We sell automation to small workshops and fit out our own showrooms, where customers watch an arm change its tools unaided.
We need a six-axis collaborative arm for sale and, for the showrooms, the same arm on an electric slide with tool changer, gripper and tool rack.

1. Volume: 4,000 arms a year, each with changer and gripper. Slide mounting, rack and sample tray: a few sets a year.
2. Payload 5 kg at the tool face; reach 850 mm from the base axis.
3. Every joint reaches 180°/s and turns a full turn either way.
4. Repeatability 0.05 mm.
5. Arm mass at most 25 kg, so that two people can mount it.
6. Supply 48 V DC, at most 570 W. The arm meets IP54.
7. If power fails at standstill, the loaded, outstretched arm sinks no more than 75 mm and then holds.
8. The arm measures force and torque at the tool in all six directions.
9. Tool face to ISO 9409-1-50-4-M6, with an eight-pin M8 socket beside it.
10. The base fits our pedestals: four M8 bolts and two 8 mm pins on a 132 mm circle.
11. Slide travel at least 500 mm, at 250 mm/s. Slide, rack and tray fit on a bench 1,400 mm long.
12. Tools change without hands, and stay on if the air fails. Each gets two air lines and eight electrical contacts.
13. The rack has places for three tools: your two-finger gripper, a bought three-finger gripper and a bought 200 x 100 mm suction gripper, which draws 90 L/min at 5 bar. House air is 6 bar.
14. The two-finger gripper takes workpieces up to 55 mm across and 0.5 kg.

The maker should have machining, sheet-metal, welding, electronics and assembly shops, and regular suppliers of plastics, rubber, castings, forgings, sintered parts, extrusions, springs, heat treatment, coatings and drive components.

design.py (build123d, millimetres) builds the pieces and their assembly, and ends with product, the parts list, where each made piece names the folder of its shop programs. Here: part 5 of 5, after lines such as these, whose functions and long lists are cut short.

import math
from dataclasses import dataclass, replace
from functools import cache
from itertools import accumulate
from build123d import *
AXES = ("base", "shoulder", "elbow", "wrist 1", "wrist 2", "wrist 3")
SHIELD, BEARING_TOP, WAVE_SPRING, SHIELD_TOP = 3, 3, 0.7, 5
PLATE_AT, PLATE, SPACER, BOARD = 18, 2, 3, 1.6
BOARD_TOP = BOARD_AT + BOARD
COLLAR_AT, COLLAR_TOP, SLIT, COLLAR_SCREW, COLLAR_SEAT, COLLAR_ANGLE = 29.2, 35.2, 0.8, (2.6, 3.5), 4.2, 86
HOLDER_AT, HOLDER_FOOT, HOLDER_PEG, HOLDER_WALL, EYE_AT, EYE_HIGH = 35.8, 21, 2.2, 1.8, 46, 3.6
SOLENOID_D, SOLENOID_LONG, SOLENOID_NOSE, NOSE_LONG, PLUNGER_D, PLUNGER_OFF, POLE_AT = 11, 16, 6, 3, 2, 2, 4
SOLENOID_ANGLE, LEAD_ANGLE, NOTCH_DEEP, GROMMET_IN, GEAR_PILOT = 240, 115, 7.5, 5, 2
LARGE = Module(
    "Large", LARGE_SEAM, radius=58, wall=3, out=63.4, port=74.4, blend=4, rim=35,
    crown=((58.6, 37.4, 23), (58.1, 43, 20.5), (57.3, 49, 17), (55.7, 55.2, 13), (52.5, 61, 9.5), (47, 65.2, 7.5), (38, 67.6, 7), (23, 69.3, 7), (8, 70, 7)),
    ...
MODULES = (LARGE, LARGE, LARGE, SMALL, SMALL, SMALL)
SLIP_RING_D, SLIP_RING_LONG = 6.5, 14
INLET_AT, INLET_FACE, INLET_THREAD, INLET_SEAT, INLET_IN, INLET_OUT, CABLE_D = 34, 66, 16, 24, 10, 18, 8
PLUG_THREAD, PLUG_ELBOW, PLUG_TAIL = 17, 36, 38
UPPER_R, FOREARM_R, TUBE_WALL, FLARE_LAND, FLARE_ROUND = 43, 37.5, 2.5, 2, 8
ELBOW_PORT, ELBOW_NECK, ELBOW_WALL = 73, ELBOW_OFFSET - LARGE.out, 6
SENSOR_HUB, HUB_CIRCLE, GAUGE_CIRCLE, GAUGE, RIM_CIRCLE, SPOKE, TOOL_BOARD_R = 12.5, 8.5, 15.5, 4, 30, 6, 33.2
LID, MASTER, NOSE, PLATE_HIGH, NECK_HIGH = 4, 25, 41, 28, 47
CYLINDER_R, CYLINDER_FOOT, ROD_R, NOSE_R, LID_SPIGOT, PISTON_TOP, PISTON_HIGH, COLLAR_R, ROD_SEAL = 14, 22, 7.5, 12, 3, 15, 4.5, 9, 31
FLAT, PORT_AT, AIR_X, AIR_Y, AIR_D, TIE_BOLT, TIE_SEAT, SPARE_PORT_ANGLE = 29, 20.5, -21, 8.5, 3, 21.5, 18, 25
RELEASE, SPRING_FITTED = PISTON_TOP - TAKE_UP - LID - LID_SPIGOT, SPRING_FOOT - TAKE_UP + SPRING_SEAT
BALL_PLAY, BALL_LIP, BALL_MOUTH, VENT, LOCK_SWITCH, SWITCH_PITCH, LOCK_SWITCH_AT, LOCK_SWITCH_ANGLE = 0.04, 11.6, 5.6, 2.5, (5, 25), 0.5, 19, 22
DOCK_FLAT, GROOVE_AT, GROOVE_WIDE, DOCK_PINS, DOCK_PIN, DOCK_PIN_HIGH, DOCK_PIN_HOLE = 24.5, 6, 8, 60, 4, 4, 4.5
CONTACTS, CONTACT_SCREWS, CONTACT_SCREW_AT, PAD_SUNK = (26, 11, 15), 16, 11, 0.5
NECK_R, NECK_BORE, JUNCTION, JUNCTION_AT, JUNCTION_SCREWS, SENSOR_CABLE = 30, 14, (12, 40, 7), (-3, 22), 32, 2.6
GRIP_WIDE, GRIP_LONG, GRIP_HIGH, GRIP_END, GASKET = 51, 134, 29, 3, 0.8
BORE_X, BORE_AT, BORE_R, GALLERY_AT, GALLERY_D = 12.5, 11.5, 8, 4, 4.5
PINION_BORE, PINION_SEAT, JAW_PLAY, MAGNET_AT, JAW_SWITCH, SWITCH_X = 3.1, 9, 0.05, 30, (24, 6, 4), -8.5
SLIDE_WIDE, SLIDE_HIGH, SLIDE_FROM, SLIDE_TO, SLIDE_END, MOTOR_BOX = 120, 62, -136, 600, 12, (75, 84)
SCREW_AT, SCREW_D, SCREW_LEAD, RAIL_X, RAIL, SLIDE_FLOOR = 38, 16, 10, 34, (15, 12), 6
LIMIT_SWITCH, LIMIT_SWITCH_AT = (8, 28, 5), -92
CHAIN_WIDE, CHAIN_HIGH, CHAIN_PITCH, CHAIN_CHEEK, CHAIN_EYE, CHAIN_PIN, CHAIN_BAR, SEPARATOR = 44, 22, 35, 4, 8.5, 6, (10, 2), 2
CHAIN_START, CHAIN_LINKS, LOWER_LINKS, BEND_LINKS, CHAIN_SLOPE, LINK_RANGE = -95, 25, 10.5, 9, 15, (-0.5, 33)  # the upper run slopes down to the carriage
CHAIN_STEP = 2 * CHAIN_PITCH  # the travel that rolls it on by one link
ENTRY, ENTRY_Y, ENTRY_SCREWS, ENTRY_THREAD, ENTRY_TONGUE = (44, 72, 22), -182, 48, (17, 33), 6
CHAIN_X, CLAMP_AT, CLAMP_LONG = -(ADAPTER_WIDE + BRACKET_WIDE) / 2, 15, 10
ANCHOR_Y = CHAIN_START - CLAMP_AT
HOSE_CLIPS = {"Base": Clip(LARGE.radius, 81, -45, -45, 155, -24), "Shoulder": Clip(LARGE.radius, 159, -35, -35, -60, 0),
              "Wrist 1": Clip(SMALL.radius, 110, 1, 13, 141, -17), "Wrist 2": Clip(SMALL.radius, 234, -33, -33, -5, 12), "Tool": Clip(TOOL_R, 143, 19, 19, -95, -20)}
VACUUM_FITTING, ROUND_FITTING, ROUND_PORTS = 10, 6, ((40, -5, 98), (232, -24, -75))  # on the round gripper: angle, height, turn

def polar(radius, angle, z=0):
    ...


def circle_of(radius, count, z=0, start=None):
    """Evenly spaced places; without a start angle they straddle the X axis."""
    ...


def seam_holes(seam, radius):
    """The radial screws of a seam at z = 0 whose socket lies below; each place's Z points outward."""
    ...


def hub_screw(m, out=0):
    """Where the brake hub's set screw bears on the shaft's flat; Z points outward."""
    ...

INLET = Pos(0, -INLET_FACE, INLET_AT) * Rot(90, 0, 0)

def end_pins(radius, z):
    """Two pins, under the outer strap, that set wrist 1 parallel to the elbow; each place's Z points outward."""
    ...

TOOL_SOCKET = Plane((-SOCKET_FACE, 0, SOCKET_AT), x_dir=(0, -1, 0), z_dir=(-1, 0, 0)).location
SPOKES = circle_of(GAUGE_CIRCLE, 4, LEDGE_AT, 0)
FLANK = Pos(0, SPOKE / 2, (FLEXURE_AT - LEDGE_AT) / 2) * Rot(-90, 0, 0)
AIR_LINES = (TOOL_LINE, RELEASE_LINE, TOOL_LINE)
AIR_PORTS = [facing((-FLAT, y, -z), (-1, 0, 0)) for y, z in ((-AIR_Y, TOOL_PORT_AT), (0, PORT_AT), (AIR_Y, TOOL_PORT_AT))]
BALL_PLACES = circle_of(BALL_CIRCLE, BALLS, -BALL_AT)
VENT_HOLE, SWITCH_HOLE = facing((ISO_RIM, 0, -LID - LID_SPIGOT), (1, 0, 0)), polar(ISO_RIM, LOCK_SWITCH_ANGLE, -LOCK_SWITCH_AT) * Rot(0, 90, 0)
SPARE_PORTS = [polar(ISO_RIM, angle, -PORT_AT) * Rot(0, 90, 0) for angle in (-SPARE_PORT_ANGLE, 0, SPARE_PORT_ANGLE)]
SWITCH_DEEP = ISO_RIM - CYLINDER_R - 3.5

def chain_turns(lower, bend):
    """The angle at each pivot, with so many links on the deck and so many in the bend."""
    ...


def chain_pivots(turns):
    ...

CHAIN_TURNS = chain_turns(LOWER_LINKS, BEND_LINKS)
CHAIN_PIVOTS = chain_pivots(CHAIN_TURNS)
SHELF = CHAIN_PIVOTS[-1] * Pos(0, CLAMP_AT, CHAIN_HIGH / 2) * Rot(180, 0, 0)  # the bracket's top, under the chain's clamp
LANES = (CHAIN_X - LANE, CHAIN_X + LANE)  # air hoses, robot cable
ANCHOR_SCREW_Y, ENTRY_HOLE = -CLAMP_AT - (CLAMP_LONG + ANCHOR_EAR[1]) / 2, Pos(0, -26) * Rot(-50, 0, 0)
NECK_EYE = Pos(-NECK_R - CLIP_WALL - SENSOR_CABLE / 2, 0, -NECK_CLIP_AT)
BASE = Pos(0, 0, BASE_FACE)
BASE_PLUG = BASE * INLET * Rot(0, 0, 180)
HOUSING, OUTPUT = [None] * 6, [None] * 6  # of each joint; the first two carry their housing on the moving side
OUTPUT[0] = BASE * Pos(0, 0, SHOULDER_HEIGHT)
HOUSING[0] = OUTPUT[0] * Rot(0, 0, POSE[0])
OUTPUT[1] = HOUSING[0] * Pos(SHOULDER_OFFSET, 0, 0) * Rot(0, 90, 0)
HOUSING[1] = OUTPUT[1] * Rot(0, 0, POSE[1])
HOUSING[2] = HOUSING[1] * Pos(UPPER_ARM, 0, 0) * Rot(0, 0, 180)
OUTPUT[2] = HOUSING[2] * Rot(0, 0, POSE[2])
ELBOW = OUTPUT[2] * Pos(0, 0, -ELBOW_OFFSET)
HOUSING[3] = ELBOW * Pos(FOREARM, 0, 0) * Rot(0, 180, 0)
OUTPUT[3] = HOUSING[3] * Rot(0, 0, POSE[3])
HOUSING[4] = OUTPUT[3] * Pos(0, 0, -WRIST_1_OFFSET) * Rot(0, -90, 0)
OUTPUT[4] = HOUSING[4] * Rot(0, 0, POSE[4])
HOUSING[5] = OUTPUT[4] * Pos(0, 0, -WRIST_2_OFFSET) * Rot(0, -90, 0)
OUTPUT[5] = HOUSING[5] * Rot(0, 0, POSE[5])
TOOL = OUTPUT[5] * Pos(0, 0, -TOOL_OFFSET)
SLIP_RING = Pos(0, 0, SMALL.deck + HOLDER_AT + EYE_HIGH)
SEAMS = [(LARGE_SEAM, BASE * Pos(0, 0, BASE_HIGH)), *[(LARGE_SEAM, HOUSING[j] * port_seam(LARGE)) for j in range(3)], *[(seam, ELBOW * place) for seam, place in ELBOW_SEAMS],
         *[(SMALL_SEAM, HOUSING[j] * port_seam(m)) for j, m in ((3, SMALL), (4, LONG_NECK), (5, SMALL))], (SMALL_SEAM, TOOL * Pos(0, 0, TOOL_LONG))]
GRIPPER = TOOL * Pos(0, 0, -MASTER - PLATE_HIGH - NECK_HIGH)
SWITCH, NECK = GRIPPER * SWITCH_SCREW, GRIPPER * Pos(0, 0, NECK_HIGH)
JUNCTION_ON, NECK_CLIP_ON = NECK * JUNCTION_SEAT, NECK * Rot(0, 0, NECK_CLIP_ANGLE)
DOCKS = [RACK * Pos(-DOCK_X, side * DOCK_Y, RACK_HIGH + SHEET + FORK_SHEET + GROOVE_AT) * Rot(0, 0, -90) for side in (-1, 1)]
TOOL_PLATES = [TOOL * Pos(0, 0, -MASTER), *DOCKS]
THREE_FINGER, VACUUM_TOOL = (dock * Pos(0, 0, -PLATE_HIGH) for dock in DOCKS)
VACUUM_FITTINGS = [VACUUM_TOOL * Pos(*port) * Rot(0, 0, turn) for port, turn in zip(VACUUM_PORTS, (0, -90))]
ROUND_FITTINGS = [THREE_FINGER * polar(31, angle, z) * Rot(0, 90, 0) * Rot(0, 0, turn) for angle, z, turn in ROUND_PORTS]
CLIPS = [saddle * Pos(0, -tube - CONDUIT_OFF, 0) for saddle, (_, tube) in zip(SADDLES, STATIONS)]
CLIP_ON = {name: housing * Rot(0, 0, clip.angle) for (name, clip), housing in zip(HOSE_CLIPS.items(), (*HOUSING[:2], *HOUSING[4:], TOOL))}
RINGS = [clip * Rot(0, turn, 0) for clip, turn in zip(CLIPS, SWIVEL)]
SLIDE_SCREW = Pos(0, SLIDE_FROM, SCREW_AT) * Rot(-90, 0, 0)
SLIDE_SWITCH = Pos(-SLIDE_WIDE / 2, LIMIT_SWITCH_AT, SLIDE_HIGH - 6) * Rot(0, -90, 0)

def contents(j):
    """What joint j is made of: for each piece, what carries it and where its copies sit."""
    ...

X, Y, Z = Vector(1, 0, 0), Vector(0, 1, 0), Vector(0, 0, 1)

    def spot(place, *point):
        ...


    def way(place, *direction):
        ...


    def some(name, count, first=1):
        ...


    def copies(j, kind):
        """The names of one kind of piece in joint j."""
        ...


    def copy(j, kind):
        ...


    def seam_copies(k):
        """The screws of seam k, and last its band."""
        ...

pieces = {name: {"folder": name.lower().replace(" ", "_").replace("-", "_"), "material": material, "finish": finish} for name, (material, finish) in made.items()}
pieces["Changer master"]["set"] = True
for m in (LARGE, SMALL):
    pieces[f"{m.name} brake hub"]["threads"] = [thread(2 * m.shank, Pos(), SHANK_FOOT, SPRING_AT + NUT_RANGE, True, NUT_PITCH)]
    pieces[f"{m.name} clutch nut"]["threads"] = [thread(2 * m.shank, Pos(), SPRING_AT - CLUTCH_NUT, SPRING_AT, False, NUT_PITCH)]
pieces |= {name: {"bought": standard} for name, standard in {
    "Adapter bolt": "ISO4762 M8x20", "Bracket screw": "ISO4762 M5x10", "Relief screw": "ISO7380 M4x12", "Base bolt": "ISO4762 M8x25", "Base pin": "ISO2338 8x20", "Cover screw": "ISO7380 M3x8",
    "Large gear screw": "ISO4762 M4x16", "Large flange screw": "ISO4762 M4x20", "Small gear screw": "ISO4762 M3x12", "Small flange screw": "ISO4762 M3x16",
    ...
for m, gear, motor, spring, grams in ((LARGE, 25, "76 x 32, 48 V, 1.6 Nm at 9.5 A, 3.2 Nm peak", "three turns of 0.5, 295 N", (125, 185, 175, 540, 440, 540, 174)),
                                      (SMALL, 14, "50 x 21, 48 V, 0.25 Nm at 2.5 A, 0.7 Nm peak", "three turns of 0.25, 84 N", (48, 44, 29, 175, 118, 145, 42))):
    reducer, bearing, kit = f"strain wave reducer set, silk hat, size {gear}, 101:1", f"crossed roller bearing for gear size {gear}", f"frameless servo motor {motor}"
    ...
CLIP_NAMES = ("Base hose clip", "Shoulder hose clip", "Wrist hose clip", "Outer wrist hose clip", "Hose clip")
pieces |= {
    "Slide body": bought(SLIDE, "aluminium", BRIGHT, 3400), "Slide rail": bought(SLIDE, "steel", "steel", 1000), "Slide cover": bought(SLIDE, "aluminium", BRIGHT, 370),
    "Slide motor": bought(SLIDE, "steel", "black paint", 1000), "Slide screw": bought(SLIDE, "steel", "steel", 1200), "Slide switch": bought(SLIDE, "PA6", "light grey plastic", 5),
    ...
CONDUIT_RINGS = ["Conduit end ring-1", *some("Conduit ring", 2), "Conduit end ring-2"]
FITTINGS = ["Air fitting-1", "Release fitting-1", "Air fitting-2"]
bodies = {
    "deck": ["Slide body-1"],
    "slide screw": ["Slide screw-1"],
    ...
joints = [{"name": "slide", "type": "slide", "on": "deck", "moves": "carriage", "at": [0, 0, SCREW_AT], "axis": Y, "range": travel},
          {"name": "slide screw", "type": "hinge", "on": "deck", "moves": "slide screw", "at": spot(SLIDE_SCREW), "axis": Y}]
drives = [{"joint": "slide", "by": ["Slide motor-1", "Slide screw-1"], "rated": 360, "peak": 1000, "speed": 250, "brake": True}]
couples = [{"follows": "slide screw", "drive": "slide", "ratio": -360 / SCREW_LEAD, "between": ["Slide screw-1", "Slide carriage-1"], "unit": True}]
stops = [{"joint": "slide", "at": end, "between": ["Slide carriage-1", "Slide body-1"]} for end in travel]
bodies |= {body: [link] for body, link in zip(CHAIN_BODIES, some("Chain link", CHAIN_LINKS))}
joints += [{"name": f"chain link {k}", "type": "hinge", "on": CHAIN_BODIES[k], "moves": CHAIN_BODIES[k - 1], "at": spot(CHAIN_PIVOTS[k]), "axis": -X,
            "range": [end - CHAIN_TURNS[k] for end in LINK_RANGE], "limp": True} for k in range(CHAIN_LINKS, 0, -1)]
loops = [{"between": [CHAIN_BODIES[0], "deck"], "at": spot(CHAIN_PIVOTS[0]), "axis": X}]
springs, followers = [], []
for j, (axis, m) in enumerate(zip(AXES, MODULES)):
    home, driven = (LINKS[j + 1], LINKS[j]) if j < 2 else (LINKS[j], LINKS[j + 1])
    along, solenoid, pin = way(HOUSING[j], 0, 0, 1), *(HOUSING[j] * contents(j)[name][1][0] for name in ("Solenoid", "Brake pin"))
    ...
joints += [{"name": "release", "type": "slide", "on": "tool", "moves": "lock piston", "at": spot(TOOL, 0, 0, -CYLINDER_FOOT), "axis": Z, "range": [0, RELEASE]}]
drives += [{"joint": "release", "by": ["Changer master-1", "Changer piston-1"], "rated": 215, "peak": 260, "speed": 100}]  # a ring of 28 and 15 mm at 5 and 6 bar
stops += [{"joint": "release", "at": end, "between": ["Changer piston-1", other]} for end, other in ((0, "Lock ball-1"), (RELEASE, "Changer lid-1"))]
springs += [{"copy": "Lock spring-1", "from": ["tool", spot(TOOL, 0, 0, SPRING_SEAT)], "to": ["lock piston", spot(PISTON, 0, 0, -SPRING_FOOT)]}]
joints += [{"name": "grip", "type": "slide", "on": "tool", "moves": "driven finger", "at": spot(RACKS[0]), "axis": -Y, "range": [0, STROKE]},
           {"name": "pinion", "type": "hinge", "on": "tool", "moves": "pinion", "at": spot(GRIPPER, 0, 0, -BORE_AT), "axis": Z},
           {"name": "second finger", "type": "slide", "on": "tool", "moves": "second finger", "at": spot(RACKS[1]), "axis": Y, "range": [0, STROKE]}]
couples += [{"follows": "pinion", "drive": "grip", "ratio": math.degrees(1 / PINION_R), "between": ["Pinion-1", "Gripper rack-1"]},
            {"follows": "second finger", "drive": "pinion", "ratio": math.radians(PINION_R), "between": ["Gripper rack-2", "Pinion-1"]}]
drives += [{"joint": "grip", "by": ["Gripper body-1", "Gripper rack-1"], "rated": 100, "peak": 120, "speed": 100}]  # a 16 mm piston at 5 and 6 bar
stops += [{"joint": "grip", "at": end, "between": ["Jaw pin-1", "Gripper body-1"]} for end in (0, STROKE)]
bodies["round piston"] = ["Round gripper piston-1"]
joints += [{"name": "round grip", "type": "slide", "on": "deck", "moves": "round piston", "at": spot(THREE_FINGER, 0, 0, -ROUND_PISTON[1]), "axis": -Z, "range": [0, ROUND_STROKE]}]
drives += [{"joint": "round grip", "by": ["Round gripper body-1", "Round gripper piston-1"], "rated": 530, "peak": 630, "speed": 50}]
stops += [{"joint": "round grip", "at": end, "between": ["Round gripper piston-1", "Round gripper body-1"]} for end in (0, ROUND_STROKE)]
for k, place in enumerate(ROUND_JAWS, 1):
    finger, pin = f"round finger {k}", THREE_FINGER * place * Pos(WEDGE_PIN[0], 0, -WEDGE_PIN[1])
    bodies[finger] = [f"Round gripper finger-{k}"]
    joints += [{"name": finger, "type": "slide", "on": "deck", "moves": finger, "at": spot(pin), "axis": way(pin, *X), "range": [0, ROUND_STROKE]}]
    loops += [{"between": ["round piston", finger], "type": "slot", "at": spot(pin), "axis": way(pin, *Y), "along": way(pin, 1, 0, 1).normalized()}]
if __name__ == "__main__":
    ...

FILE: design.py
    # ------------------------------------------------------------ joins
    # Screws and standoffs in metal go in with medium threadlocker, and solid dowels with retaining compound; these have no join of their own
    SAMPLES = [*some("Sample cone", 3), "Sample spool-1", "Sample dish-1", "Sample wide stand-1", "Sample slim stand-1", "Sample ball stand-1", *some("Sample frame", 2)]
    HOLDERS = [*some("Upper conduit holder", 2), *some("Forearm conduit holder", 2)]
    STRAPS = [*some("Upper strap", 2), *some("Forearm strap", 2)]
    joins = [["Forearm end ring-1", "Forearm tube-1", "glue"], ["Slip ring case-1", "Slip ring holder-1", "glue"],
             ["Slip ring rotor-1", "Slip ring bush-1", "press"], ["Slip ring bush-1", "Small wire tube-3", "press"],
             ["Flange pin-1", "Changer master-1", "press"], ["Lock magnet-1", "Changer piston-1", "glue"], ["Pinion pin-1", "Gripper body-1", "press"], ["Rack wall-1", "Rack wall-2", "weld"],
             *[[f"{clip}-1", housing, "glue"] for clip, housing in zip(CLIP_NAMES, (*[copy(j, "housing") for j in (0, 1, 4, 5)], "Tool housing-1"))],
             ["Piston magnet-1", "Gripper rack-1", "glue"], ["Neck clip-1", "Gripper neck-1", "glue"], *[[c, "Sensor flexure-1", "press"] for c in some("Sensor pin", 4)],
             *[[c, "Changer master-1", how] for kind, how in (("Clocking pin", "glue"), ("Port seal", "press")) for c in some(kind, 2)],
             *[[c, f"{host}-{k // 2 + 1}", "press"] for kind, count, host in (("Wall nut", 4, "Rack wall"), ("Rail nut", 4, "Fork"), ("Clocking bush", 6, "Tool plate")) for k, c in enumerate(some(kind, count))],
             *[[c, f"Fork-{k // 4 + 1}", "crimp"] for k, c in enumerate(some("Dock pin", 8))],
             *[[c, "Sensor flexure-1", "glue"] for c in some("Strain gauge", 8)], *[[f"Lock ring-{k}", f"Tool plate-{k}", "press"] for k in (1, 2, 3)],
             *[[strap, c, "tie"] for strap, holder in zip(STRAPS, HOLDERS) for c in (holder, "Upper arm tube-1" if "Upper" in strap else "Forearm tube-1")],  # hook and loop
             *[[c, "Sample tray-1", "rests"] for c in SAMPLES], ["Sample ball-1", "Sample ball stand-1", "rests"]]
    for k in (1, 2):
        joins += [[f"Base pin-{k}", "Adapter plate-1", "press"], [f"Jaw pin-{k}", f"Jaw-{k}", "press"], [f"Jaw pin-{k}", f"Gripper rack-{k}", "press"], [f"End ring pin-{k}", "Forearm end ring-1", "press"], [f"Rack wall-{k}", "Rack foot-1", "weld"],
                  [f"Gable-{k}", "Sign-1", "weld"], [f"Tool plate-{k + 1}", f"Fork-{k}", "rests"]]

    def wire_holder(j):
        return "Slip ring holder-1" if j == 5 else copy(j, "wire holder")

    for j in range(6):
        joins += [[copy(j, a), copy(j, b), how] for a, b, how in (
            ("stator", "housing", "glue"), ("lip seal", "housing", "press"), ("wear ring", "housing", "press"), ("bearing outer ring", "housing", "glue"),
            ("rotor", "motor shaft", "glue"), ("wave generator", "motor shaft", "glue"), ("brake hub", "motor shaft", "glue"), ("motor encoder disc", "brake hub", "glue"),
            ("wire tube", "output flange", "glue"), ("output encoder disc", "encoder hub", "glue"), ("gap pad", "heat plate", "glue"),
            ("tube bearing outer ring", "brake hub", "glue"), ("tube bearing inner ring", "wire tube", "glue"), ("clutch nut", "brake hub", "glue"),
            ("Brake pin guide", "end shield", "press"), ("encoder hub", "wire tube", "clamp"),
            ("grommet", "heat plate", "press"))]  # the grommet is held by its groove, and the wear ring by the band
        joins += [[c, copy(j, "motor shaft"), "press"] for c in copies(j, "bearing inner ring")] + [[wire_holder(j), copy(j, "board"), "glue"]]
        joins += [[c, wire_holder(j), "press"] for c in copies(j, "eye grommet")]

    # ------------------------------------------------------------ order of assembly
    def put(direction, travel, *steps):
        """One step for each copy, or list of copies, all from the same side."""
        return [{"put": [step] if isinstance(step, str) else step, "from": direction, "travel": travel} for step in steps]

    def group(name, first, *steps):
        return [{"group": name, "steps": [{"put": [first] if isinstance(first, str) else first}, *steps]}]

    def stretched(*names):
        """Rubber rings and chain links, which are opened out to pass over their seat."""
        return [{"put": [name], "in_place": "opened"} for name in names]

    def joint_steps(j):
        name, up, far = AXES[j], way(HOUSING[j], 0, 0, 1), 130
        front, rear = map(list, zip(copies(j, "bearing inner ring"), copies(j, "bearing outer ring")))

        def of(*kinds):
            return [c for kind in kinds for c in copies(j, kind)]

        return group(
            f"{name} joint", of("housing"),
            *put(up, far, of("stator")),
            *put(-up, far, of("flexspline"), of("roller outer ring", "roller inner ring")),
            *group(f"{name} shaft", of("motor shaft"), *put(-up, far, of("rotor"), front), *put(up, far, rear)),
            *group(f"{name} shield", of("end shield"), *put(up, 20, of("Brake pin guide"))),
            *put(up, far, of("gear screw"), f"@{name} shaft", of("wave spring"), f"@{name} shield", of("Standoff 15")),
            *put(-up, far, *map(of, ("wave generator", "circular spline", "lip seal", "wear ring", "output flange", "flange screw", "wire tube"))),
            *group(f"{name} clutch", of("brake hub"), *put(-up, 30, of("toothed ring"), of("clutch shim"), of("clutch spring"), of("clutch nut")),
                   *put(up, 30, of("tube bearing outer ring", "tube bearing inner ring"), of("motor encoder disc"))),
            *group(f"{name} encoder", of("encoder hub"), *put(-up, 20, of("output encoder disc"))),
            *put(up, far, f"@{name} clutch"), *put(way(HOUSING[j] * hub_screw(MODULES[j]), *Z), 60, of("Brake hub screw")),
            *put(up, far, of("Brake spring"), of("Brake pin"), of("heat plate"), of("gap pad"), of("Solenoid", "Solenoid plunger"), of("Board spacer"), of("board"),
                 of("Standoff 18", "Standoff 25", "Standoff 30"), f"@{name} encoder"),
            *put(way(HOUSING[j] * Rot(0, 0, COLLAR_ANGLE), *Y), 60, of("Encoder screw")),
            *put(up, far, *["Slip ring bush-1", ["Slip ring case-1", "Slip ring rotor-1"]] * (j == 5), wire_holder(j)))

    def seam_steps(k, side, what):
        """Pushes the next part home, drives the seam's screws and stretches the band over them."""
        seam, place = SEAMS[k]
        *screws, band = seam_copies(k)
        return [*put(way(place, 0, 0, side), 30, what),
                *[step for screw, hole in zip(screws, seam_holes(seam, seam.lip)) for step in put(way(place * hole, 0, 0, 1), 30, screw)], *stretched(band)]

    def tool_plate_steps(k):
        return group(f"tool plate {k}", f"Tool plate-{k}", *put(-Z, 40, f"Lock ring-{k}"), *put(Z, 15, some("Clocking bush", 2, 2 * k - 1)),
                     *[step for port, plug in zip(SPARE_PORTS, some("Port plug", 3, 3 * k - 2)) for step in put(way(TOOL_PLATES[k - 1] * port, *Z), 15, plug)],
                     *put(-Y if k == 1 else -X, 25, f"Contact block-{k}", some("Contact screw", 2, 2 * k - 1)))

    order = [
        {"put": ["Slide body-1", *some("Slide rail", 2), "Slide cover-1", "Slide motor-1", "Slide screw-1", "Slide switch-1", "Slide carriage-1"]},
        *put(Z, 40, "Adapter plate-1", some("Adapter bolt", 4), some("Base pin", 2), "Entry block-1"),
        *group("base", "Base-1", *put(-Z, 20, "Base cover-1", some("Cover screw", 4)), *put(-Y, 30, "Base socket-1")),
        *put(Z, 110, "@base", some("Base bolt", 4)),
        *[step for j in range(6) for step in joint_steps(j)],
        *group("forearm", "Forearm tube-1", *put(way(ELBOW, 1, 0, 0), 50, "Forearm end ring-1"),
               *[step for k, place in enumerate(end_pins(FOREARM_R, 0), 1) for step in put(way(SEAMS[6][1] * place, *Z), 15, f"End ring pin-{k}")]),
        *group("sensor", "Tool flange-1", *stretched("Flange seal-1"), *put(Z, 20, "Sensor flexure-1", some("Sensor pin", 2), some("Hub screw", 4), some("Strain gauge", 8))),
        *group("tool flange", "Tool housing-1", *put(-Z, 30, "@sensor"), *put(Z, 40, some("Sensor pin", 2, 3), some("Rim screw", 4), "Tool board-1", some("Tool board screw", 2)), *put(-X, 20, "Tool socket-1")),
        *seam_steps(0, 1, "@base joint"), *put(-Y, 30, "Base plug-1"),
        *put(-X, 70, some("Entry screw", 2), "Chain bracket-1", some("Bracket screw", 2), "Chain anchor-1", "Strain relief-1"),
        *put(way(SHELF, *-Z), 20, some("Relief screw", 2)), *put(Z, 20, some("Anchor screw", 2)), *stretched(*some("Chain link", CHAIN_LINKS)),
        *seam_steps(1, 1, "@shoulder joint"), *seam_steps(2, 1, "Upper arm tube-1"), *seam_steps(3, -1, "@elbow joint"),
        *seam_steps(4, -1, "Elbow counterpart-1"), *seam_steps(5, 1, "@forearm"), *seam_steps(6, -1, "@wrist 1 joint"), *seam_steps(7, -1, "@wrist 2 joint"),
        *seam_steps(8, -1, "@wrist 3 joint"), *seam_steps(9, -1, "@tool flange"),
        *[step for j in range(6) for step in put(way(HOUSING[j], 0, 0, 1), 70, copy(j, "grommet"), *copies(j, "eye grommet"), copy(j, "gasket"), copy(j, "cap"), copies(j, "Cap screw"))],
        *group("piston", "Changer piston-1", *put(-Z, 35, "Lock magnet-1"), *stretched("Piston seal-1", "Rod seal-1")),
        *group("changer", "Changer master-1", *put(Z, 50, "@piston", "Lock spring-1", "Flange pin-1", "Changer lid-1", some("Changer lid screw", 2)),
               *[step for k, place in enumerate(BALL_PLACES, 1) for step in put(way(TOOL * place, *X), 25, f"Lock ball-{k}")], *put(-Z, 25, some("Clocking pin", 2), some("Port seal", 2)),
               *put(-X, 20, FITTINGS), *put(way(TOOL * SWITCH_HOLE, *Z), 20, "Lock switch-1"), *put(-Y, 25, "Contact pin block-1", some("Contact screw", 2, 7))),
        *put(-Z, 40, "@changer", some("Changer bolt", 4)), *put(-X, 20, "Tool plug-1"),
        *[step for clip, place in zip(CLIP_NAMES, CLIP_ON.values()) for step in put(way(place, *X), 10, f"{clip}-1")],
        *group("piston rack", "Gripper rack-1", *stretched("Rack seal-1"), *put(Z, 10, "Piston magnet-1")), *tool_plate_steps(1),
        # The piston is pushed through until its far groove stands out and takes the second seal, so that neither seal passes a slot.
        *group("gripper", "Gripper body-1", *put(-Y, 140, "@piston rack"), *stretched("Rack seal-2"), *put(Y, 130, "Jaw-1"),
               *put(-Y, 130, "Gripper rack-2", "Jaw-2"), *put(Z, 30, "Pinion pin-1", "Pinion-1"),
               *put(-Z, 45, some("Jaw pin", 2), some("Finger", 2), some("Finger screw", 4)),
               *put(Y, 20, "End gasket-1", "End plate-1", some("End screw", 3)), *put(-Y, 20, "End gasket-2", "End plate-2", some("End screw", 3, 4)),
               *put(Z, 100, some("Air seal", 2, 3), "Gripper neck-1", some("Air seal", 2), "@tool plate 1", some("Tie bolt", 2), "Jaw switch-1", "Switch screw-1"),
               *put(-X, 20, "Switch junction-1", some("Junction screw", 2)), *put(way(NECK_CLIP_ON, *-X), 10, "Neck clip-1")),
        {"put": ["@gripper"], "from": -Z, "travel": 30,  # air lifts the piston, and the balls give way
         "aside": {**{c: Z * (RELEASE - 0.05) for c in bodies["lock piston"]}, **{f"Lock ball-{k}": way(TOOL * place, -1.38, 0, 0) for k, place in enumerate(BALL_PLACES, 1)}}},
        *[step for k, clip in enumerate(CLIPS) for step in put(way(clip, *-Y), 30, [HOLDERS[k], CONDUIT_RINGS[k]])], {"put": STRAPS, "in_place": "wound"},
        *[step for k, inward in ((1, Y), (2, -Y)) for step in group(
            f"fork {k}", f"Fork-{k}", *put(inward, 10, some("Rail nut", 2, 2 * k - 1)), *put(-Z, 10, some("Dock pin", 4, 4 * k - 3), some("Dock stop", 2, 2 * k - 1)),
            *put(Z, 30, some("Fork screw", 4, 4 * k - 3)), *put(-Z, 30, some("Fork nut", 4, 4 * k - 3)))],
        *group("sign", "Sign-1", *put(-Z, 70, some("Gable", 2))),
        *group("rack top", "Rack lid-1", *put(Z, 30, some("Fork strip", 2), "@fork 1", "@fork 2", some("Fork screw", 12, 9), "@sign"), *put(-Z, 30, some("Fork nut", 12, 9)),
               *put(-Y, 15, some("Gable screw", 2)), *put(Y, 15, some("Gable screw", 2, 3))),
        *group("rack", "Rack foot-1", *put(Z, 260, "Rack wall-1", "Rack wall-2"), *put(Y, 15, some("Wall nut", 2)), *put(-Y, 15, some("Wall nut", 2, 3)),
               *put(Z, 40, "@rack top"), *put(-Y, 15, some("Lid screw", 2)), *put(Y, 15, some("Lid screw", 2, 3))),
        *put(-Y, 100, "@rack"), *tool_plate_steps(2), *tool_plate_steps(3),
        *group("round gripper", ["Round gripper body-1", "Round gripper piston-1", *some("Round gripper valve", 2), "Round gripper cover-1", *some("Round gripper finger", 3), *some("Round gripper fitting", 2)],
               *put(Z, 40, some("Air seal", 2, 5), "@tool plate 2", some("Tool screw", 2))),
        *group("vacuum gripper", ["Vacuum gripper hood-1", "Vacuum gripper plate-1", "Vacuum gripper foam-1", "Vacuum gripper display-1", *some("Vacuum gripper fitting", 2)],
               *put(Z, 40, some("Air seal", 2, 7), "@tool plate 3", some("Tool screw", 2, 3))),
        *[{"put": [tool], "path": [Z * (DOCK_PIN_HIGH + 1.2), -80 * X]} for tool in ("@round gripper", "@vacuum gripper")],
        *put(Z, 40, "Sample tray-1", SAMPLES, "Sample ball-1"),
    ]

    # ------------------------------------------------------------ wiring
    # 48 V and at most 12 A (570 W) come through a 12 A fuse from the control box under the deck. The controller shares that power out among the axes:
    # a joint gives its rated torque at low speed, or its top speed at part torque. The stop button first has the drives brake; then its contactors cut the 48 V and the pins engage.
    # The box's braking resistor stays on the arm's side of the contactors. Above 54 V each board shorts its motor's phases.
    # Each has a surge diode that stands off 54 V and clamps under 88 V; the transistors, capacitors and plugs on the rail are rated for 100 V or more.
    # With the RS-485 pair the 48 V runs from board to board, through each joint's tube: AWG16 and XT30 plugs as far as the elbow, from there AWG20 behind 6 A to wrist 1,
    # AWG24 behind 5 A to wrists 2 and 3, and AWG26 behind 1 A over the slip ring to the tool board.
    # On each joint board a 1 A fuse feeds the brake's solenoid at J6 and the rails of 12 V (1 A), 5 V (2 A) and 3.3 V (0.6 A). Its bridge drives the motor at J5.
    # The solenoid is wound for 12 V: it gets the whole 48 V for 50 ms to push the pin down, and is then held by pulses of a quarter's width.
    # Each of the board's two processors reads its own encoder disc, and either can cut the bridge and the solenoid.
    # The tool board reads the gauges at J3 to J6 and feeds the socket 24 V, 0.6 A, at J2; the jaw switch is DI0 and the changer's lock switch DI1.
    # The slide's servo drive, which reads its limit switch, and the valves for changer and gripper (6 bar) stand under the deck too.
    ROOT, harnesses = Pos(), []

    def leads(of, place, point, out, **more):
        return {"on": of, "by": "lead", "at": spot(place, *point), "out": way(place, *out), **more}

    def grip(by, place, point, along):
        return {"by": by, "at": spot(place, *point), "along": way(place, *along)}

    def eye(j):
        """From here to the tube's mouth the wires twist: over 105 mm in a wrist, which is 3410 degrees a metre at a whole turn."""
        return grip(copy(j, "eye grommet"), HOUSING[j], (0, 0, MODULES[j].deck + EYE_AT + PLATE / 2), Z) | {"after": copy(j, "eye grommet")}

    def grommet(j):
        return grip(copy(j, "grommet"), HOUSING[j], (MODULES[j].board - GROMMET_IN, 0, MODULES[j].deck + PLATE_AT + PLATE / 2), Z) | {"after": copy(j, "grommet")}

    def plugs(j, name, power, bus):
        """They are crimped on at the bench, come up through tube and holder or through the plate's notch as the joint is pushed on, and are plugged under its cap."""
        return {f"{name} {kind}": {"board": copy(j, "board"), "ref": ref, "after": f"@{AXES[j]} joint", "keyed": "by labels, and by what the wires reach"}
                for kind, (ref, _) in (("power", power), ("bus", bus))}

    def fan_out(name, power, bus):
        return [[name, length, f"{name} {kind}"] for kind, (_, length) in (("power", power), ("bus", bus))]

    def plug_pins(name, gauge):
        """The XT30 has its plus on pin 2."""
        return [f"{name} power.{k}" for k in ((2, 1) if gauge == 16 else (1, 2))] + [f"{name} bus.{k}" for k in (1, 2)]

    def through_tube(j):
        return [spot(HOUSING[j], 0, 0, z) for z in (0, MODULES[j].face)]

    def to_port(j):
        """In the base joint and in wrists 2 and 3 the wires lie in a loop, which shares the twist of the joint in the port."""
        m = MODULES[j]
        points = {0: ((53, -12, 14), (57, -30, -2), (58, -20, -24), (58, 10, -27), (54, 28, -10), (47, 14, 0)),
                  4: ((31, -5, 9), (31, -13, -2), (32, -8, -14), (32, 5, -16), (38, 14, -6), (45, 11, 5), (54, 3, 3)),
                  5: ((30, -3, 11), (30, -9, 4), (32, -6, -1))}.get(j, ((m.board - 2, 0, 4),))
        return [spot(HOUSING[j], *p) for p in (*points, (m.port - m.seam.depth, 0, 0))]

    def four_wires(gauge, amps, a, b, rail="+48V"):
        # A and B are twisted together, and drawn side by side
        kinds = ((rail, f"AWG{gauge} PTFE flex red", amps), ("GND", f"AWG{gauge} PTFE flex black", amps), ("A", "AWG26 PTFE flex white", 0.05), ("B", "AWG26 PTFE flex blue", 0.05))
        return [[net, start, end, size, load] for (net, size, load), start, end in zip(kinds, a, b)]

    def pins(end):
        return [f"{end}.{k}" for k in (1, 2, 3, 4)]

    def in_chain(x, **cover):
        """Up through the deck and along one lane of the chain, where every second link's separator guides it."""
        hole, low = Pos(x, ENTRY_Y) * ENTRY_HOLE, CHAIN_HIGH / 2
        links = {f"link {k}": grip(f"Chain link-{k}", CHAIN_PIVOTS[k - 1], (x - CHAIN_X, CHAIN_PITCH / 4, 0), Y) | {"after": f"Chain link-{k}"} for k in range(2, CHAIN_LINKS, 2)}
        between = [item for link in links for item in (2 * CHAIN_PITCH, link)][1:]
        return ({"deck": {"by": "open", "at": spot(hole), "out": way(hole, *Z)}},
                {"entry": grip("Entry block-1", hole, (0, 0, 14), Z), "anchor": grip("Chain anchor-1", ROOT, (x, ANCHOR_Y, low), Y) | {"after": "Chain anchor-1"},
                 **links, "relief": grip("Strain relief-1", SHELF, (x - CHAIN_X, 0, low), Y) | {"after": "Strain relief-1"}},
                [["deck", 14, "entry"], {"via": ["entry", 94, "anchor"], **cover},
                 ["anchor", CLAMP_AT + 1.25 * CHAIN_PITCH, *between, CLAMP_AT + 1.75 * CHAIN_PITCH, "relief"]])

    # The power and bus sockets for a board's tube and for its port, each with the free length that reaches it
    LARGE_TUBE, LARGE_PORT, ELBOW_TUBE = (("J1", 42), ("J3", 47)), (("J2", 60), ("J4", 31)), (("J7", 40), ("J3", 47))
    SMALL_TUBE, SMALL_PORT = (("J1", 38), ("J3", 37)), (("J2", 42), ("J4", 26))
    ends, holds, runs = in_chain(LANES[1])
    harnesses += [{
        "name": "Robot cable", "after": "Base plug-1",
        "ends": {**ends, "plug": {"on": "Base socket-1", "drawn": "Base plug-1", "by": "M17 4", "at": spot(BASE_PLUG, PLUG_TAIL, 0, PLUG_ELBOW), "out": -Y, "exit": way(BASE_PLUG, *X),
                                  "fitted_in_place": True}},  # its shell is screwed on once the cable lies in the chain
        "holds": holds, "runs": [*runs, ["relief", 148, "plug"]],
        "cables": [{"kind": "2x1.5 + 2x0.14 screened robot cable", "d": CABLE_D, "from": "deck", "to": "plug",
                    "cores": [[net, str(k), str(k), colour, amps] for k, (net, colour, amps) in enumerate((("+48V", "red 1.5 mm2", 12), ("GND", "black 1.5 mm2", 12), ("A", "white 0.14 mm2", 0.05), ("B", "blue 0.14 mm2", 0.05)), 1)]}]},
        {"name": "Base wires", "after": "Base socket-1",  # they hang out of the open base, and go up the tube as the base joint is lowered
         "ends": {"socket": leads("Base socket-1", BASE * INLET, (0, 0, -INLET_IN), -Z, pins={str(k): spot(BASE * INLET * p) for k, p in enumerate(circle_of(3, 4, -INLET_IN), 1)}),
                  **plugs(0, "b", *LARGE_TUBE)},
         "holds": {"b": eye(0)}, "runs": [{"via": ["socket", 258, spot(BASE, 0, -8, 50), *through_tube(0)[::-1], "b"], "cover": "sleeve"}, *fan_out("b", *LARGE_TUBE)],
         "wires": four_wires(16, 12, pins("socket"), plug_pins("b", 16))}]

    for j, (name, sides, (a, b), length, between, gauge, amps) in enumerate((
            ("Shoulder", ("port", "tube"), (LARGE_PORT, LARGE_TUBE), 307, [], 16, 12), ("Upper arm", ("port", "port"), (LARGE_PORT, LARGE_PORT), 382, [], 16, 12),
            ("Forearm", ("tube", "port"), (ELBOW_TUBE, SMALL_PORT), 562, [spot(ELBOW, 12, 0, 14), spot(ELBOW, ELBOW_PORT, 0, 0)], 20, 5.4),
            ("Wrist 1", ("tube", "port"), (SMALL_TUBE, SMALL_PORT), 214, [], 24, 3.7), ("Wrist 2", ("tube", "port"), (SMALL_TUBE, SMALL_PORT), 146, [], 24, 2.1))):
        near, far = ((through_tube if side == "tube" else to_port)(j + k) for k, side in enumerate(sides))
        harnesses += [{
            "name": f"{name} wires", "after": f"@{AXES[j]} joint", "ends": plugs(j, "a", *a) | plugs(j + 1, "b", *b),
            "holds": {hold: (eye if side == "tube" else grommet)(j + k) for k, (hold, side) in enumerate(zip("ab", sides))},
            "runs": [{"via": ["a", length, *near, *between, *[p for p in far[::-1] if math.dist(p, near[-1]) > 1], "b"], "cover": "sleeve"}, *fan_out("a", *a), *fan_out("b", *b)],
            "wires": four_wires(gauge, amps, plug_pins("a", gauge), plug_pins("b", gauge), "+48F>+48V" if j > 1 else "+48V")}]

    for j, m in enumerate(MODULES):
        coil, solenoid = HOUSING[j] * Rot(0, 0, LEAD_ANGLE), HOUSING[j] * contents(j)["Solenoid"][1][0]
        size, amps, motor_lead, brake_lead = ("AWG16 PTFE", 9.5, 112, 30) if m is LARGE else ("AWG22 silicone", 2.5, 66, 27)
        harnesses += [
            {"name": f"Motor leads, {AXES[j]}", "after": copy(j, "stator"),
             "ends": {"motor": leads(copy(j, "stator"), coil, (m.lead_circle, 0, m.stack[1] + m.end_turns), Z, row=way(coil, *Y)), "plug": {"board": copy(j, "board"), "ref": "J5", "after": wire_holder(j)}},
             "runs": [["motor", motor_lead, *[spot(coil, m.board - 4.5, 0, m.deck + z) for z in (SHIELD_TOP + 2, PLATE_AT - 2, BOARD_TOP + 8)], "plug"]],
             "wires": [[phase, f"motor.{k}", f"plug.{k}", f"{size} {colour}", amps] for k, (phase, colour) in enumerate(zip("UVW", ("red", "white", "black")), 1)]},
            {"name": f"Brake leads, {AXES[j]}", "after": wire_holder(j),
             "ends": {"coil": leads(copy(j, "Solenoid"), solenoid, (0, 0, SOLENOID_LONG), Z), "plug": {"board": copy(j, "board"), "ref": "J6"}},
             "runs": [["coil", brake_lead, "plug"]], "wires": [[net, f"coil.{k}", f"plug.{k}", "AWG28 silicone yellow", 0.17] for k, net in enumerate(("+48A", "BRAKE"), 1)]}]

    TOOL_NETS = tuple(zip(("AI2", "AI3", "DI1", "DI0", "+24V", "DO1", "DO0", "GND"), ("white", "brown", "green", "yellow", "grey", "pink", "blue", "red")))
    harnesses += [
        {"name": "Slip ring, fixed side", "after": "Slip ring case-1", "ends": {"ring": leads("Slip ring case-1", HOUSING[5] * SLIP_RING, (0, 0, 0), Z), "plug": {"board": copy(5, "board"), "ref": "J7"}},
         "runs": [["ring", 41, "plug"]], "wires": four_wires(26, 0.4, pins("ring"), pins("plug"), "+48A")},
        {"name": "Slip ring, turning side", "after": "Slip ring rotor-1",
         "ends": {"ring": leads("Slip ring rotor-1", OUTPUT[5] * SLIP_RING, (0, 0, -SLIP_RING_LONG - 5.3), -Z), "plug": {"board": "Tool board-1", "ref": "J1"}},
         "runs": [["ring", 125, *through_tube(5), spot(TOOL, 2, -9, 34), spot(TOOL, -5, -3, 32), "plug"]], "wires": four_wires(26, 0.4, pins("ring"), pins("plug"))},
        {"name": "Tool socket leads", "after": "Tool socket-1",
         "ends": {"socket": leads("Tool socket-1", TOOL * TOOL_SOCKET, (0, 0, -4.5), -Z, pins={str(k): spot(TOOL * TOOL_SOCKET * p) for k, p in enumerate([*circle_of(2.2, 7, -4.5), Pos(0, 0, -4.5)], 1)}),
                  "plug": {"board": "Tool board-1", "ref": "J2", "fitted_in_place": True}},
         "runs": [["socket", 20, "plug"]], "wires": [[net, f"socket.{k}", f"plug.{k}", f"AWG28 silicone {colour}", 0.6] for k, (net, colour) in enumerate(TOOL_NETS, 1)]},
        *[{"name": f"Gauge leads {k + 1}", "after": "Tool board-1",
           "ends": {"top": leads(f"Strain gauge-{2 * k + 1}", TOOL * spoke, (0, 0, 0.3), Z, row=way(TOOL * spoke, *X)),
                    "flank": leads(f"Strain gauge-{2 * k + 2}", TOOL * spoke * FLANK, (0, -GAUGE / 2, 0.3), (0, -0.94, 0.34), row=way(TOOL * spoke, *X)), "pads": {"board": "Tool board-1", "ref": f"J{k + 3}"}},
           "runs": [["top", long, spot(TOOL * spoke, 0, 0, 7), "pads"], ["flank", long + 4, spot(TOOL * spoke, 0, SPOKE / 2 + 0.5, 7), "pads"]],
           "wires": [[net, f"{end}.{n}", f"pads.{pad}", "AWG32 PTFE red", 0.01] for side, end in enumerate(("top", "flank"))
                     for n, (net, pad) in enumerate((("+2V5", 1), (f"GP{2 * k + side}", 2 + 2 * side), (f"GN{2 * k + side}", 3 + 2 * side), ("GND", 6)), 1)]}
          for k, (spoke, long) in enumerate(zip(SPOKES, (14, 14, 22, 14)))],
        {"name": "Lock switch cable",
         "ends": {"switch": leads("Lock switch-1", TOOL * SWITCH_HOLE, (0, 0, 0.5 - SWITCH_DEEP + LOCK_SWITCH[1]), Z),
                  "contacts": leads("Contact pin block-1", TOOL, (CONTACTS[0] / 2, -FLAT - CONTACTS[1] / 2, CONTACTS[2] / 2 - MASTER), X)},
         "runs": [["switch", 104, *[spot(TOOL, x, y, -LOCK_SWITCH_AT) for x, y in ((56, 10), (44, -12), (29, -29))], "contacts"]],
         "cables": [{"kind": "3x0.14 grey sensor cable", "d": SENSOR_CABLE, "from": "switch", "to": "contacts", "cores": [["+24V", "1", "5", "brown", 0.05], ["DI1", "2", "3", "black", 0.05], ["GND", "3", "8", "blue", 0.05]]}]},
        {"name": "Changer cable",
         "ends": {"plug": {"on": "Tool socket-1", "drawn": "Tool plug-1", "by": "M8 8", "at": spot(TOOL * TOOL_SOCKET, 13, 0, 14), "out": -X, "exit": -Y},
                  "contacts": leads("Contact pin block-1", TOOL, (-CONTACTS[0] / 2, -FLAT - CONTACTS[1] / 2, CONTACTS[2] / 2 - MASTER), -X)},
         "runs": [["plug", 95, spot(TOOL, -55, -40, 18), "contacts"]],
         "cables": [{"kind": "8x0.14 grey sensor cable", "d": 4.5, "from": "plug", "to": "contacts", "cores": [[net, str(k), str(k), colour, 0.6] for k, (net, colour) in enumerate(TOOL_NETS, 1)]}]},
        # The contact module's cable turns straight down into its clip, inside the lanes that the fork's prongs take.
        {"name": "Jaw switch cable",
         "ends": {"junction": leads("Switch junction-1", JUNCTION_ON, (JUNCTION[0] / 2, -8, JUNCTION[2] / 2), X),
                  "contacts": leads("Contact block-1", TOOL_PLATES[0], (-CONTACTS[0] / 2, -FLAT - CONTACTS[1] / 2, 4 - CONTACTS[2]), -X)},
         "holds": {"clip": grip("Neck clip-1", NECK_CLIP_ON * NECK_EYE, (0, 0, 0), Z)}, "runs": [["junction", 26, "clip", 40, spot(TOOL_PLATES[0], -21, -32, -18), "contacts"]],
         "cables": [{"kind": "3x0.14 grey sensor cable", "d": SENSOR_CABLE, "from": "junction", "to": "contacts", "cores": [["+24V", "1", "5", "brown", 0.05], ["DI0", "2", "4", "black", 0.05], ["GND", "3", "8", "blue", 0.05]]}]},
        {"name": "Jaw switch lead",
         "ends": {"switch": leads("Jaw switch-1", SWITCH, (SWITCH_X - JAW_SWITCH[0] / 2, 0, JAW_SWITCH[2] / 2), -X),
                  "junction": leads("Switch junction-1", JUNCTION_ON, (-JUNCTION[0] / 2, -8, JUNCTION[2] / 2), -X)},
         "runs": [["switch", 55, "junction"]],
         "cables": [{"kind": "3x0.14 grey sensor cable", "d": SENSOR_CABLE, "from": "switch", "to": "junction", "cores": [["+24V", "1", "1", "brown", 0.05], ["DI0", "2", "2", "black", 0.05], ["GND", "3", "3", "blue", 0.05]]}]},
        *[{"name": f"Valve cable {k}",
           "ends": {"contacts": leads(f"Contact block-{k + 1}", DOCKS[k - 1], (-CONTACTS[0] / 2, -FLAT - CONTACTS[1] / 2, 4 - CONTACTS[2]), -X), "valves": valves},
           "runs": [["contacts", length, *[spot(DOCKS[k - 1], *p) for p in loop], "valves"]],
           "cables": [{"kind": "4x0.14 grey sensor cable", "d": 3.4, "from": "contacts", "to": "valves",
                       "cores": [["+24V", "5", "1", "brown", 0.1], ["DO0", "7", "2", "black", 0.05], ["DO1", "6", "3", "white", 0.05], ["GND", "8", "4", "blue", 0.05]]}]}
          for k, valves, length, loop in ((1, leads("Round gripper body-1", THREE_FINGER, (-31, 0, -28), -X), 115, ((-40, -38, -16), (-56, -20, -42))),
                                          (2, leads("Vacuum gripper hood-1", VACUUM_TOOL, (-32, -FLAT - CONTACTS[1] / 2, 0), Z), 30, ()))],
        *[{"name": f"Ejector hose {k}",
           "ends": {"fitting": {"on": f"Vacuum gripper fitting-{k}", "by": "fitting", "at": spot(place, -1.8 * VACUUM_FITTING, 0, 2.1 * VACUUM_FITTING), "out": way(place, *-X)},
                    "hood": {"on": "Vacuum gripper hood-1", "by": "fitting", "at": spot(VACUUM_TOOL, *port), "out": Z}},
           "runs": [["fitting", length, "hood"]], "cables": [{"kind": "white PU hose", "d": 4, "from": "fitting", "to": "hood"}]}
          for k, place, port, length in zip((1, 2), VACUUM_FITTINGS, ((-30, -46, 0), (32, -33, 0)), (56, 22.5))],
        {"name": "Round gripper hose",
         "ends": {f"elbow {k}": {"on": f"Round gripper fitting-{k}", "by": "fitting", "at": spot(place, -1.8 * ROUND_FITTING, 0, 2.1 * ROUND_FITTING), "out": way(place, *-X)} for k, place in enumerate(ROUND_FITTINGS, 1)},
         "runs": [["elbow 1", 116, spot(THREE_FINGER * polar(44, -45, -12)), "elbow 2"]], "cables": [{"kind": "white PU hose", "d": 4, "from": "elbow 1", "to": "elbow 2"}]},
        {"name": "Limit switch lead", "after": "Slide motor-1",
         "ends": {"switch": leads("Slide switch-1", SLIDE_SWITCH, (0, -LIMIT_SWITCH[1] / 2, LIMIT_SWITCH[2] / 2), -Y), "deck": {"by": "open", "at": [-SLIDE_WIDE / 2 - 4, SLIDE_FROM - 12, 0], "out": Z}},
         "runs": [["switch", 78, "deck"]],
         "cables": [{"kind": "3x0.14 grey sensor cable", "d": SENSOR_CABLE, "from": "switch", "to": "deck", "cores": [["+24V", "1", "1", "brown", 0.05], ["HOME", "2", "2", "black", 0.05], ["GND", "3", "3", "blue", 0.05]]}]},
        {"name": "Slide motor cable", "after": "Slide motor-1",
         "ends": {"motor": leads("Slide motor-1", SLIDE_SCREW, (0, 30, -55), Y), "deck": {"by": "open", "at": spot(SLIDE_SCREW, 0, SCREW_AT, -55), "out": Z}},
         "runs": [["motor", 8, "deck"]], "cables": [{"kind": "screened servo cable for motor, brake and encoder", "d": 8, "from": "motor", "to": "deck", "amps": 1.6}]}]

    # Three hoses run outside the arm, in a conduit from the upper arm to the end of the forearm.
    # At base and wrist they are spiral-wrapped and clipped to every link. Each span is long enough to wind round its joint for a whole turn either way.
    # So is the conduit's loop at the elbow, which stands out sideways from the arm
    SPANS = {  # the free length from one hold to the next, and where the fitter leads it
        "relief": (710, (-119, -49, 119), (-144, -116, 113), (-185, -169, 137), (-225, -187, 193), (-243, -161, 256), (-230, -107, 301), (-194, -47, 317), (-145, 4, 305), (-92, 38, 270)),
        "base": (550, (-24, 64, 184), (16, 77, 146), (62, 69, 117), (108, 42, 98), (149, 4, 100), (175, -34, 131), (175, -49, 184), (149, -29, 228), (118, 15, 238)),
        "shoulder": (285, (87, 90, 194), (62, 131, 187), (32, 162, 209), (9, 175, 250), (-7, 177, 296)),
        "clip 1": (270, (-26, 195, 364), (-24, 217, 391), (-19, 241, 416), (-16, 263, 443), (-23, 277, 473), (-42, 276, 502), (-67, 259, 520)),
        "clip 2": (890, (-114, 202, 562), (-104, 97, 561), (-110, -8, 529), (-129, -82, 547), (-136, -105, 583), (-126, -62, 627), (-89, -1, 677)),
        "clip 3": (260, (-27, 39, 704), (3, 53, 708), (36, 49, 707), (61, 28, 700), (75, 0, 689), (84, -31, 678), (99, -59, 667)),
        "clip 4": (580, (169, -91, 650), (228, -92, 643), (285, -78, 638), (336, -48, 635), (371, -1, 631), (376, 57, 627), (342, 104, 623), (285, 107, 621), (245, 65, 620)),
        "wrist 1": (465, (268, -16, 615), (314, -21, 609), (357, -5, 594), (392, 17, 570), (418, 35, 534), (427, 35, 488), (414, 9, 453), (388, -29, 458), (372, -49, 497)),
        "wrist 2": (590, (385, -34, 587), (403, 1, 632), (417, 54, 657), (417, 112, 650), (398, 154, 612), (368, 158, 561), (338, 126, 521), (316, 74, 500), (300, 16, 493)),
    }

    def spans(*stops):
        return [stops[0], *[item for a, b in zip(stops, stops[1:]) for item in (SPANS[a][0], *map(list, SPANS[a][1:]), b)]]

    ends, holds, runs = in_chain(LANES[0], cover="white ties")
    harnesses += [{
        "name": "Air hoses",
        "ends": {**ends, **{f"port {k}": {"on": fitting, "by": "fitting", "at": spot(TOOL * port, 0, 0, line[4]), "out": -X} for k, (fitting, port, line) in enumerate(zip(FITTINGS, AIR_PORTS, AIR_LINES), 1)}},
        "holds": {**holds, **{name.lower(): grip(f"{piece}-1", CLIP_ON[name] * clip.eye, (0, 0, 0), Z) for piece, (name, clip) in zip(CLIP_NAMES, HOSE_CLIPS.items())},
                  **{f"clip {k}": grip(CONDUIT_RINGS[k - 1], ring, (0, 0, 0), X) for k, ring in enumerate(RINGS, 1)}},
        "runs": [*runs, {"via": spans("relief", "base", "shoulder", "clip 1"), "cover": "white spiral"},
                 {"via": spans("clip 1", "clip 2", "clip 3", "clip 4"), "cover": "conduit 20"},
                 {"via": spans("clip 4", "wrist 1", "wrist 2", "tool"), "cover": "white spiral"},
                 *[["tool", 135, *[spot(TOOL, x, y + lane * spread * AIR_Y, z) for x, y, z, spread in ((-52, 8, 21, 0), (-73, -9, 22, 0.3), (-86, -13, 2, 0.7), (-70, -4, -16, 1))], f"port {k}"]
                   for k, lane in enumerate((-1, 0, 1), 1)]],
        "cables": [{"kind": "white PU hose", "d": line[0], "from": "deck", "to": f"port {k}"} for k, line in enumerate(AIR_LINES, 1)]}]

    def rolled(y):
        """The chain's hinges with the carriage at y: they straighten where it comes down on the deck, and bend where it leaves the upper run. Those in the bend settle by themselves."""
        lower, bend = LOWER_LINKS, BEND_LINKS
        for _ in range(40):  # rolls it on, and tightens its bend, until its end meets the carriage
            miss = CHAIN_PIVOTS[-1].position + y * Y - chain_pivots(chain_turns(lower, bend))[-1].position
            lower, bend = lower + miss.Y / CHAIN_STEP / 2, bend + miss.Z / CHAIN_PITCH
        return {f"chain link {k}": now - drawn for k, (now, drawn) in enumerate(zip(chain_turns(lower, bend), CHAIN_TURNS)) if k and not 0 <= LOWER_LINKS + BEND_LINKS - k < 4}

    def ride(start, end, seconds):
        """A move along the slide, link by link of its chain."""
        low, high = sorted(pose["slide"] for pose in (start, end))
        places = sorted({*range(low, high, CHAIN_STEP), high}, reverse=start["slide"] == high)
        return [{"move": {axis: start[axis] + (end[axis] - start[axis]) * abs(y - places[0]) / (high - low) for axis in end} | rolled(y),
                 "seconds": seconds * abs(y - last) / (high - low), "steady": True} for last, y in zip(places, places[1:])]

    AT_RACK = dict.fromkeys(("slide", *AXES), 0)
    LIFTED = AT_RACK | {"shoulder": -8, "elbow": -15, "wrist 1": -23, "wrist 2": 25}
    TURNED = AT_RACK | {"slide": 290, "base": 190.8, "wrist 3": 90}
    OVER_TRAY = TURNED | {"shoulder": 22, "elbow": 7.8, "wrist 1": 29.8}

    product = {
        "name": "Six-axis collaborative arm on a slide, with tool changer and grippers",
        "yearly": 4000,  # arms; the showroom's adapter, rack and tray are built only a few times
        "pieces": pieces, "bodies": bodies, "joins": joins, "joints": joints, "loops": loops, "couples": couples, "followers": followers, "stops": stops, "springs": springs, "drives": drives,
        "tools": [{"on": "Tool flange-1", "at": spot(TOOL), "payload_kg": 5}],  # changer and gripper count against it; here it comes on top of them
        "harnesses": harnesses,
        "order": order,
        "show": [{"move": LIFTED, "seconds": 0.8}, *ride(LIFTED, OVER_TRAY, 1.8),
                 {"move": {"shoulder": 34.3, "elbow": 12.8, "wrist 1": 47.1}, "seconds": 0.4},
                 {"move": {"shoulder": 43.1, "elbow": 14.3, "wrist 1": 57.4}, "seconds": 0.4},
                 {"move": {"grip": 6.1}, "seconds": 0.3},
                 {"move": {"grip": 0}, "seconds": 0.3},
                 {"move": {"shoulder": 34.3, "elbow": 12.8, "wrist 1": 47.1}, "seconds": 0.3},
                 {"move": {"shoulder": 0, "elbow": 0, "wrist 1": 0}, "seconds": 0.6},
                 *ride(TURNED, AT_RACK, 1.8)],
        "stands": False, "mounted": ["Slide body-1", "Entry block-1", "Rack foot-1"], "beside": ["Sample tray-1"],
        "spec": {"grams": 47600, "volts": 48, "watts": 570, "ip": 54, "mates": [["Tool flange-1", "PCD 50"], ["Base-1", "PCD 132"]],
                 "flows": [{"of": "air", "bar": 6, "in": spot(TOOL * port, 0, 0, -5), "out": room} for port, room in zip(AIR_PORTS, (
                     spot(GRIPPER, -BORE_X, -GRIP_LONG / 2, -BORE_AT), spot(TOOL, 2 - CYLINDER_R, 0, -PORT_AT), spot(GRIPPER, -BORE_X, GRIP_LONG / 2, -BORE_AT)))]},
    }
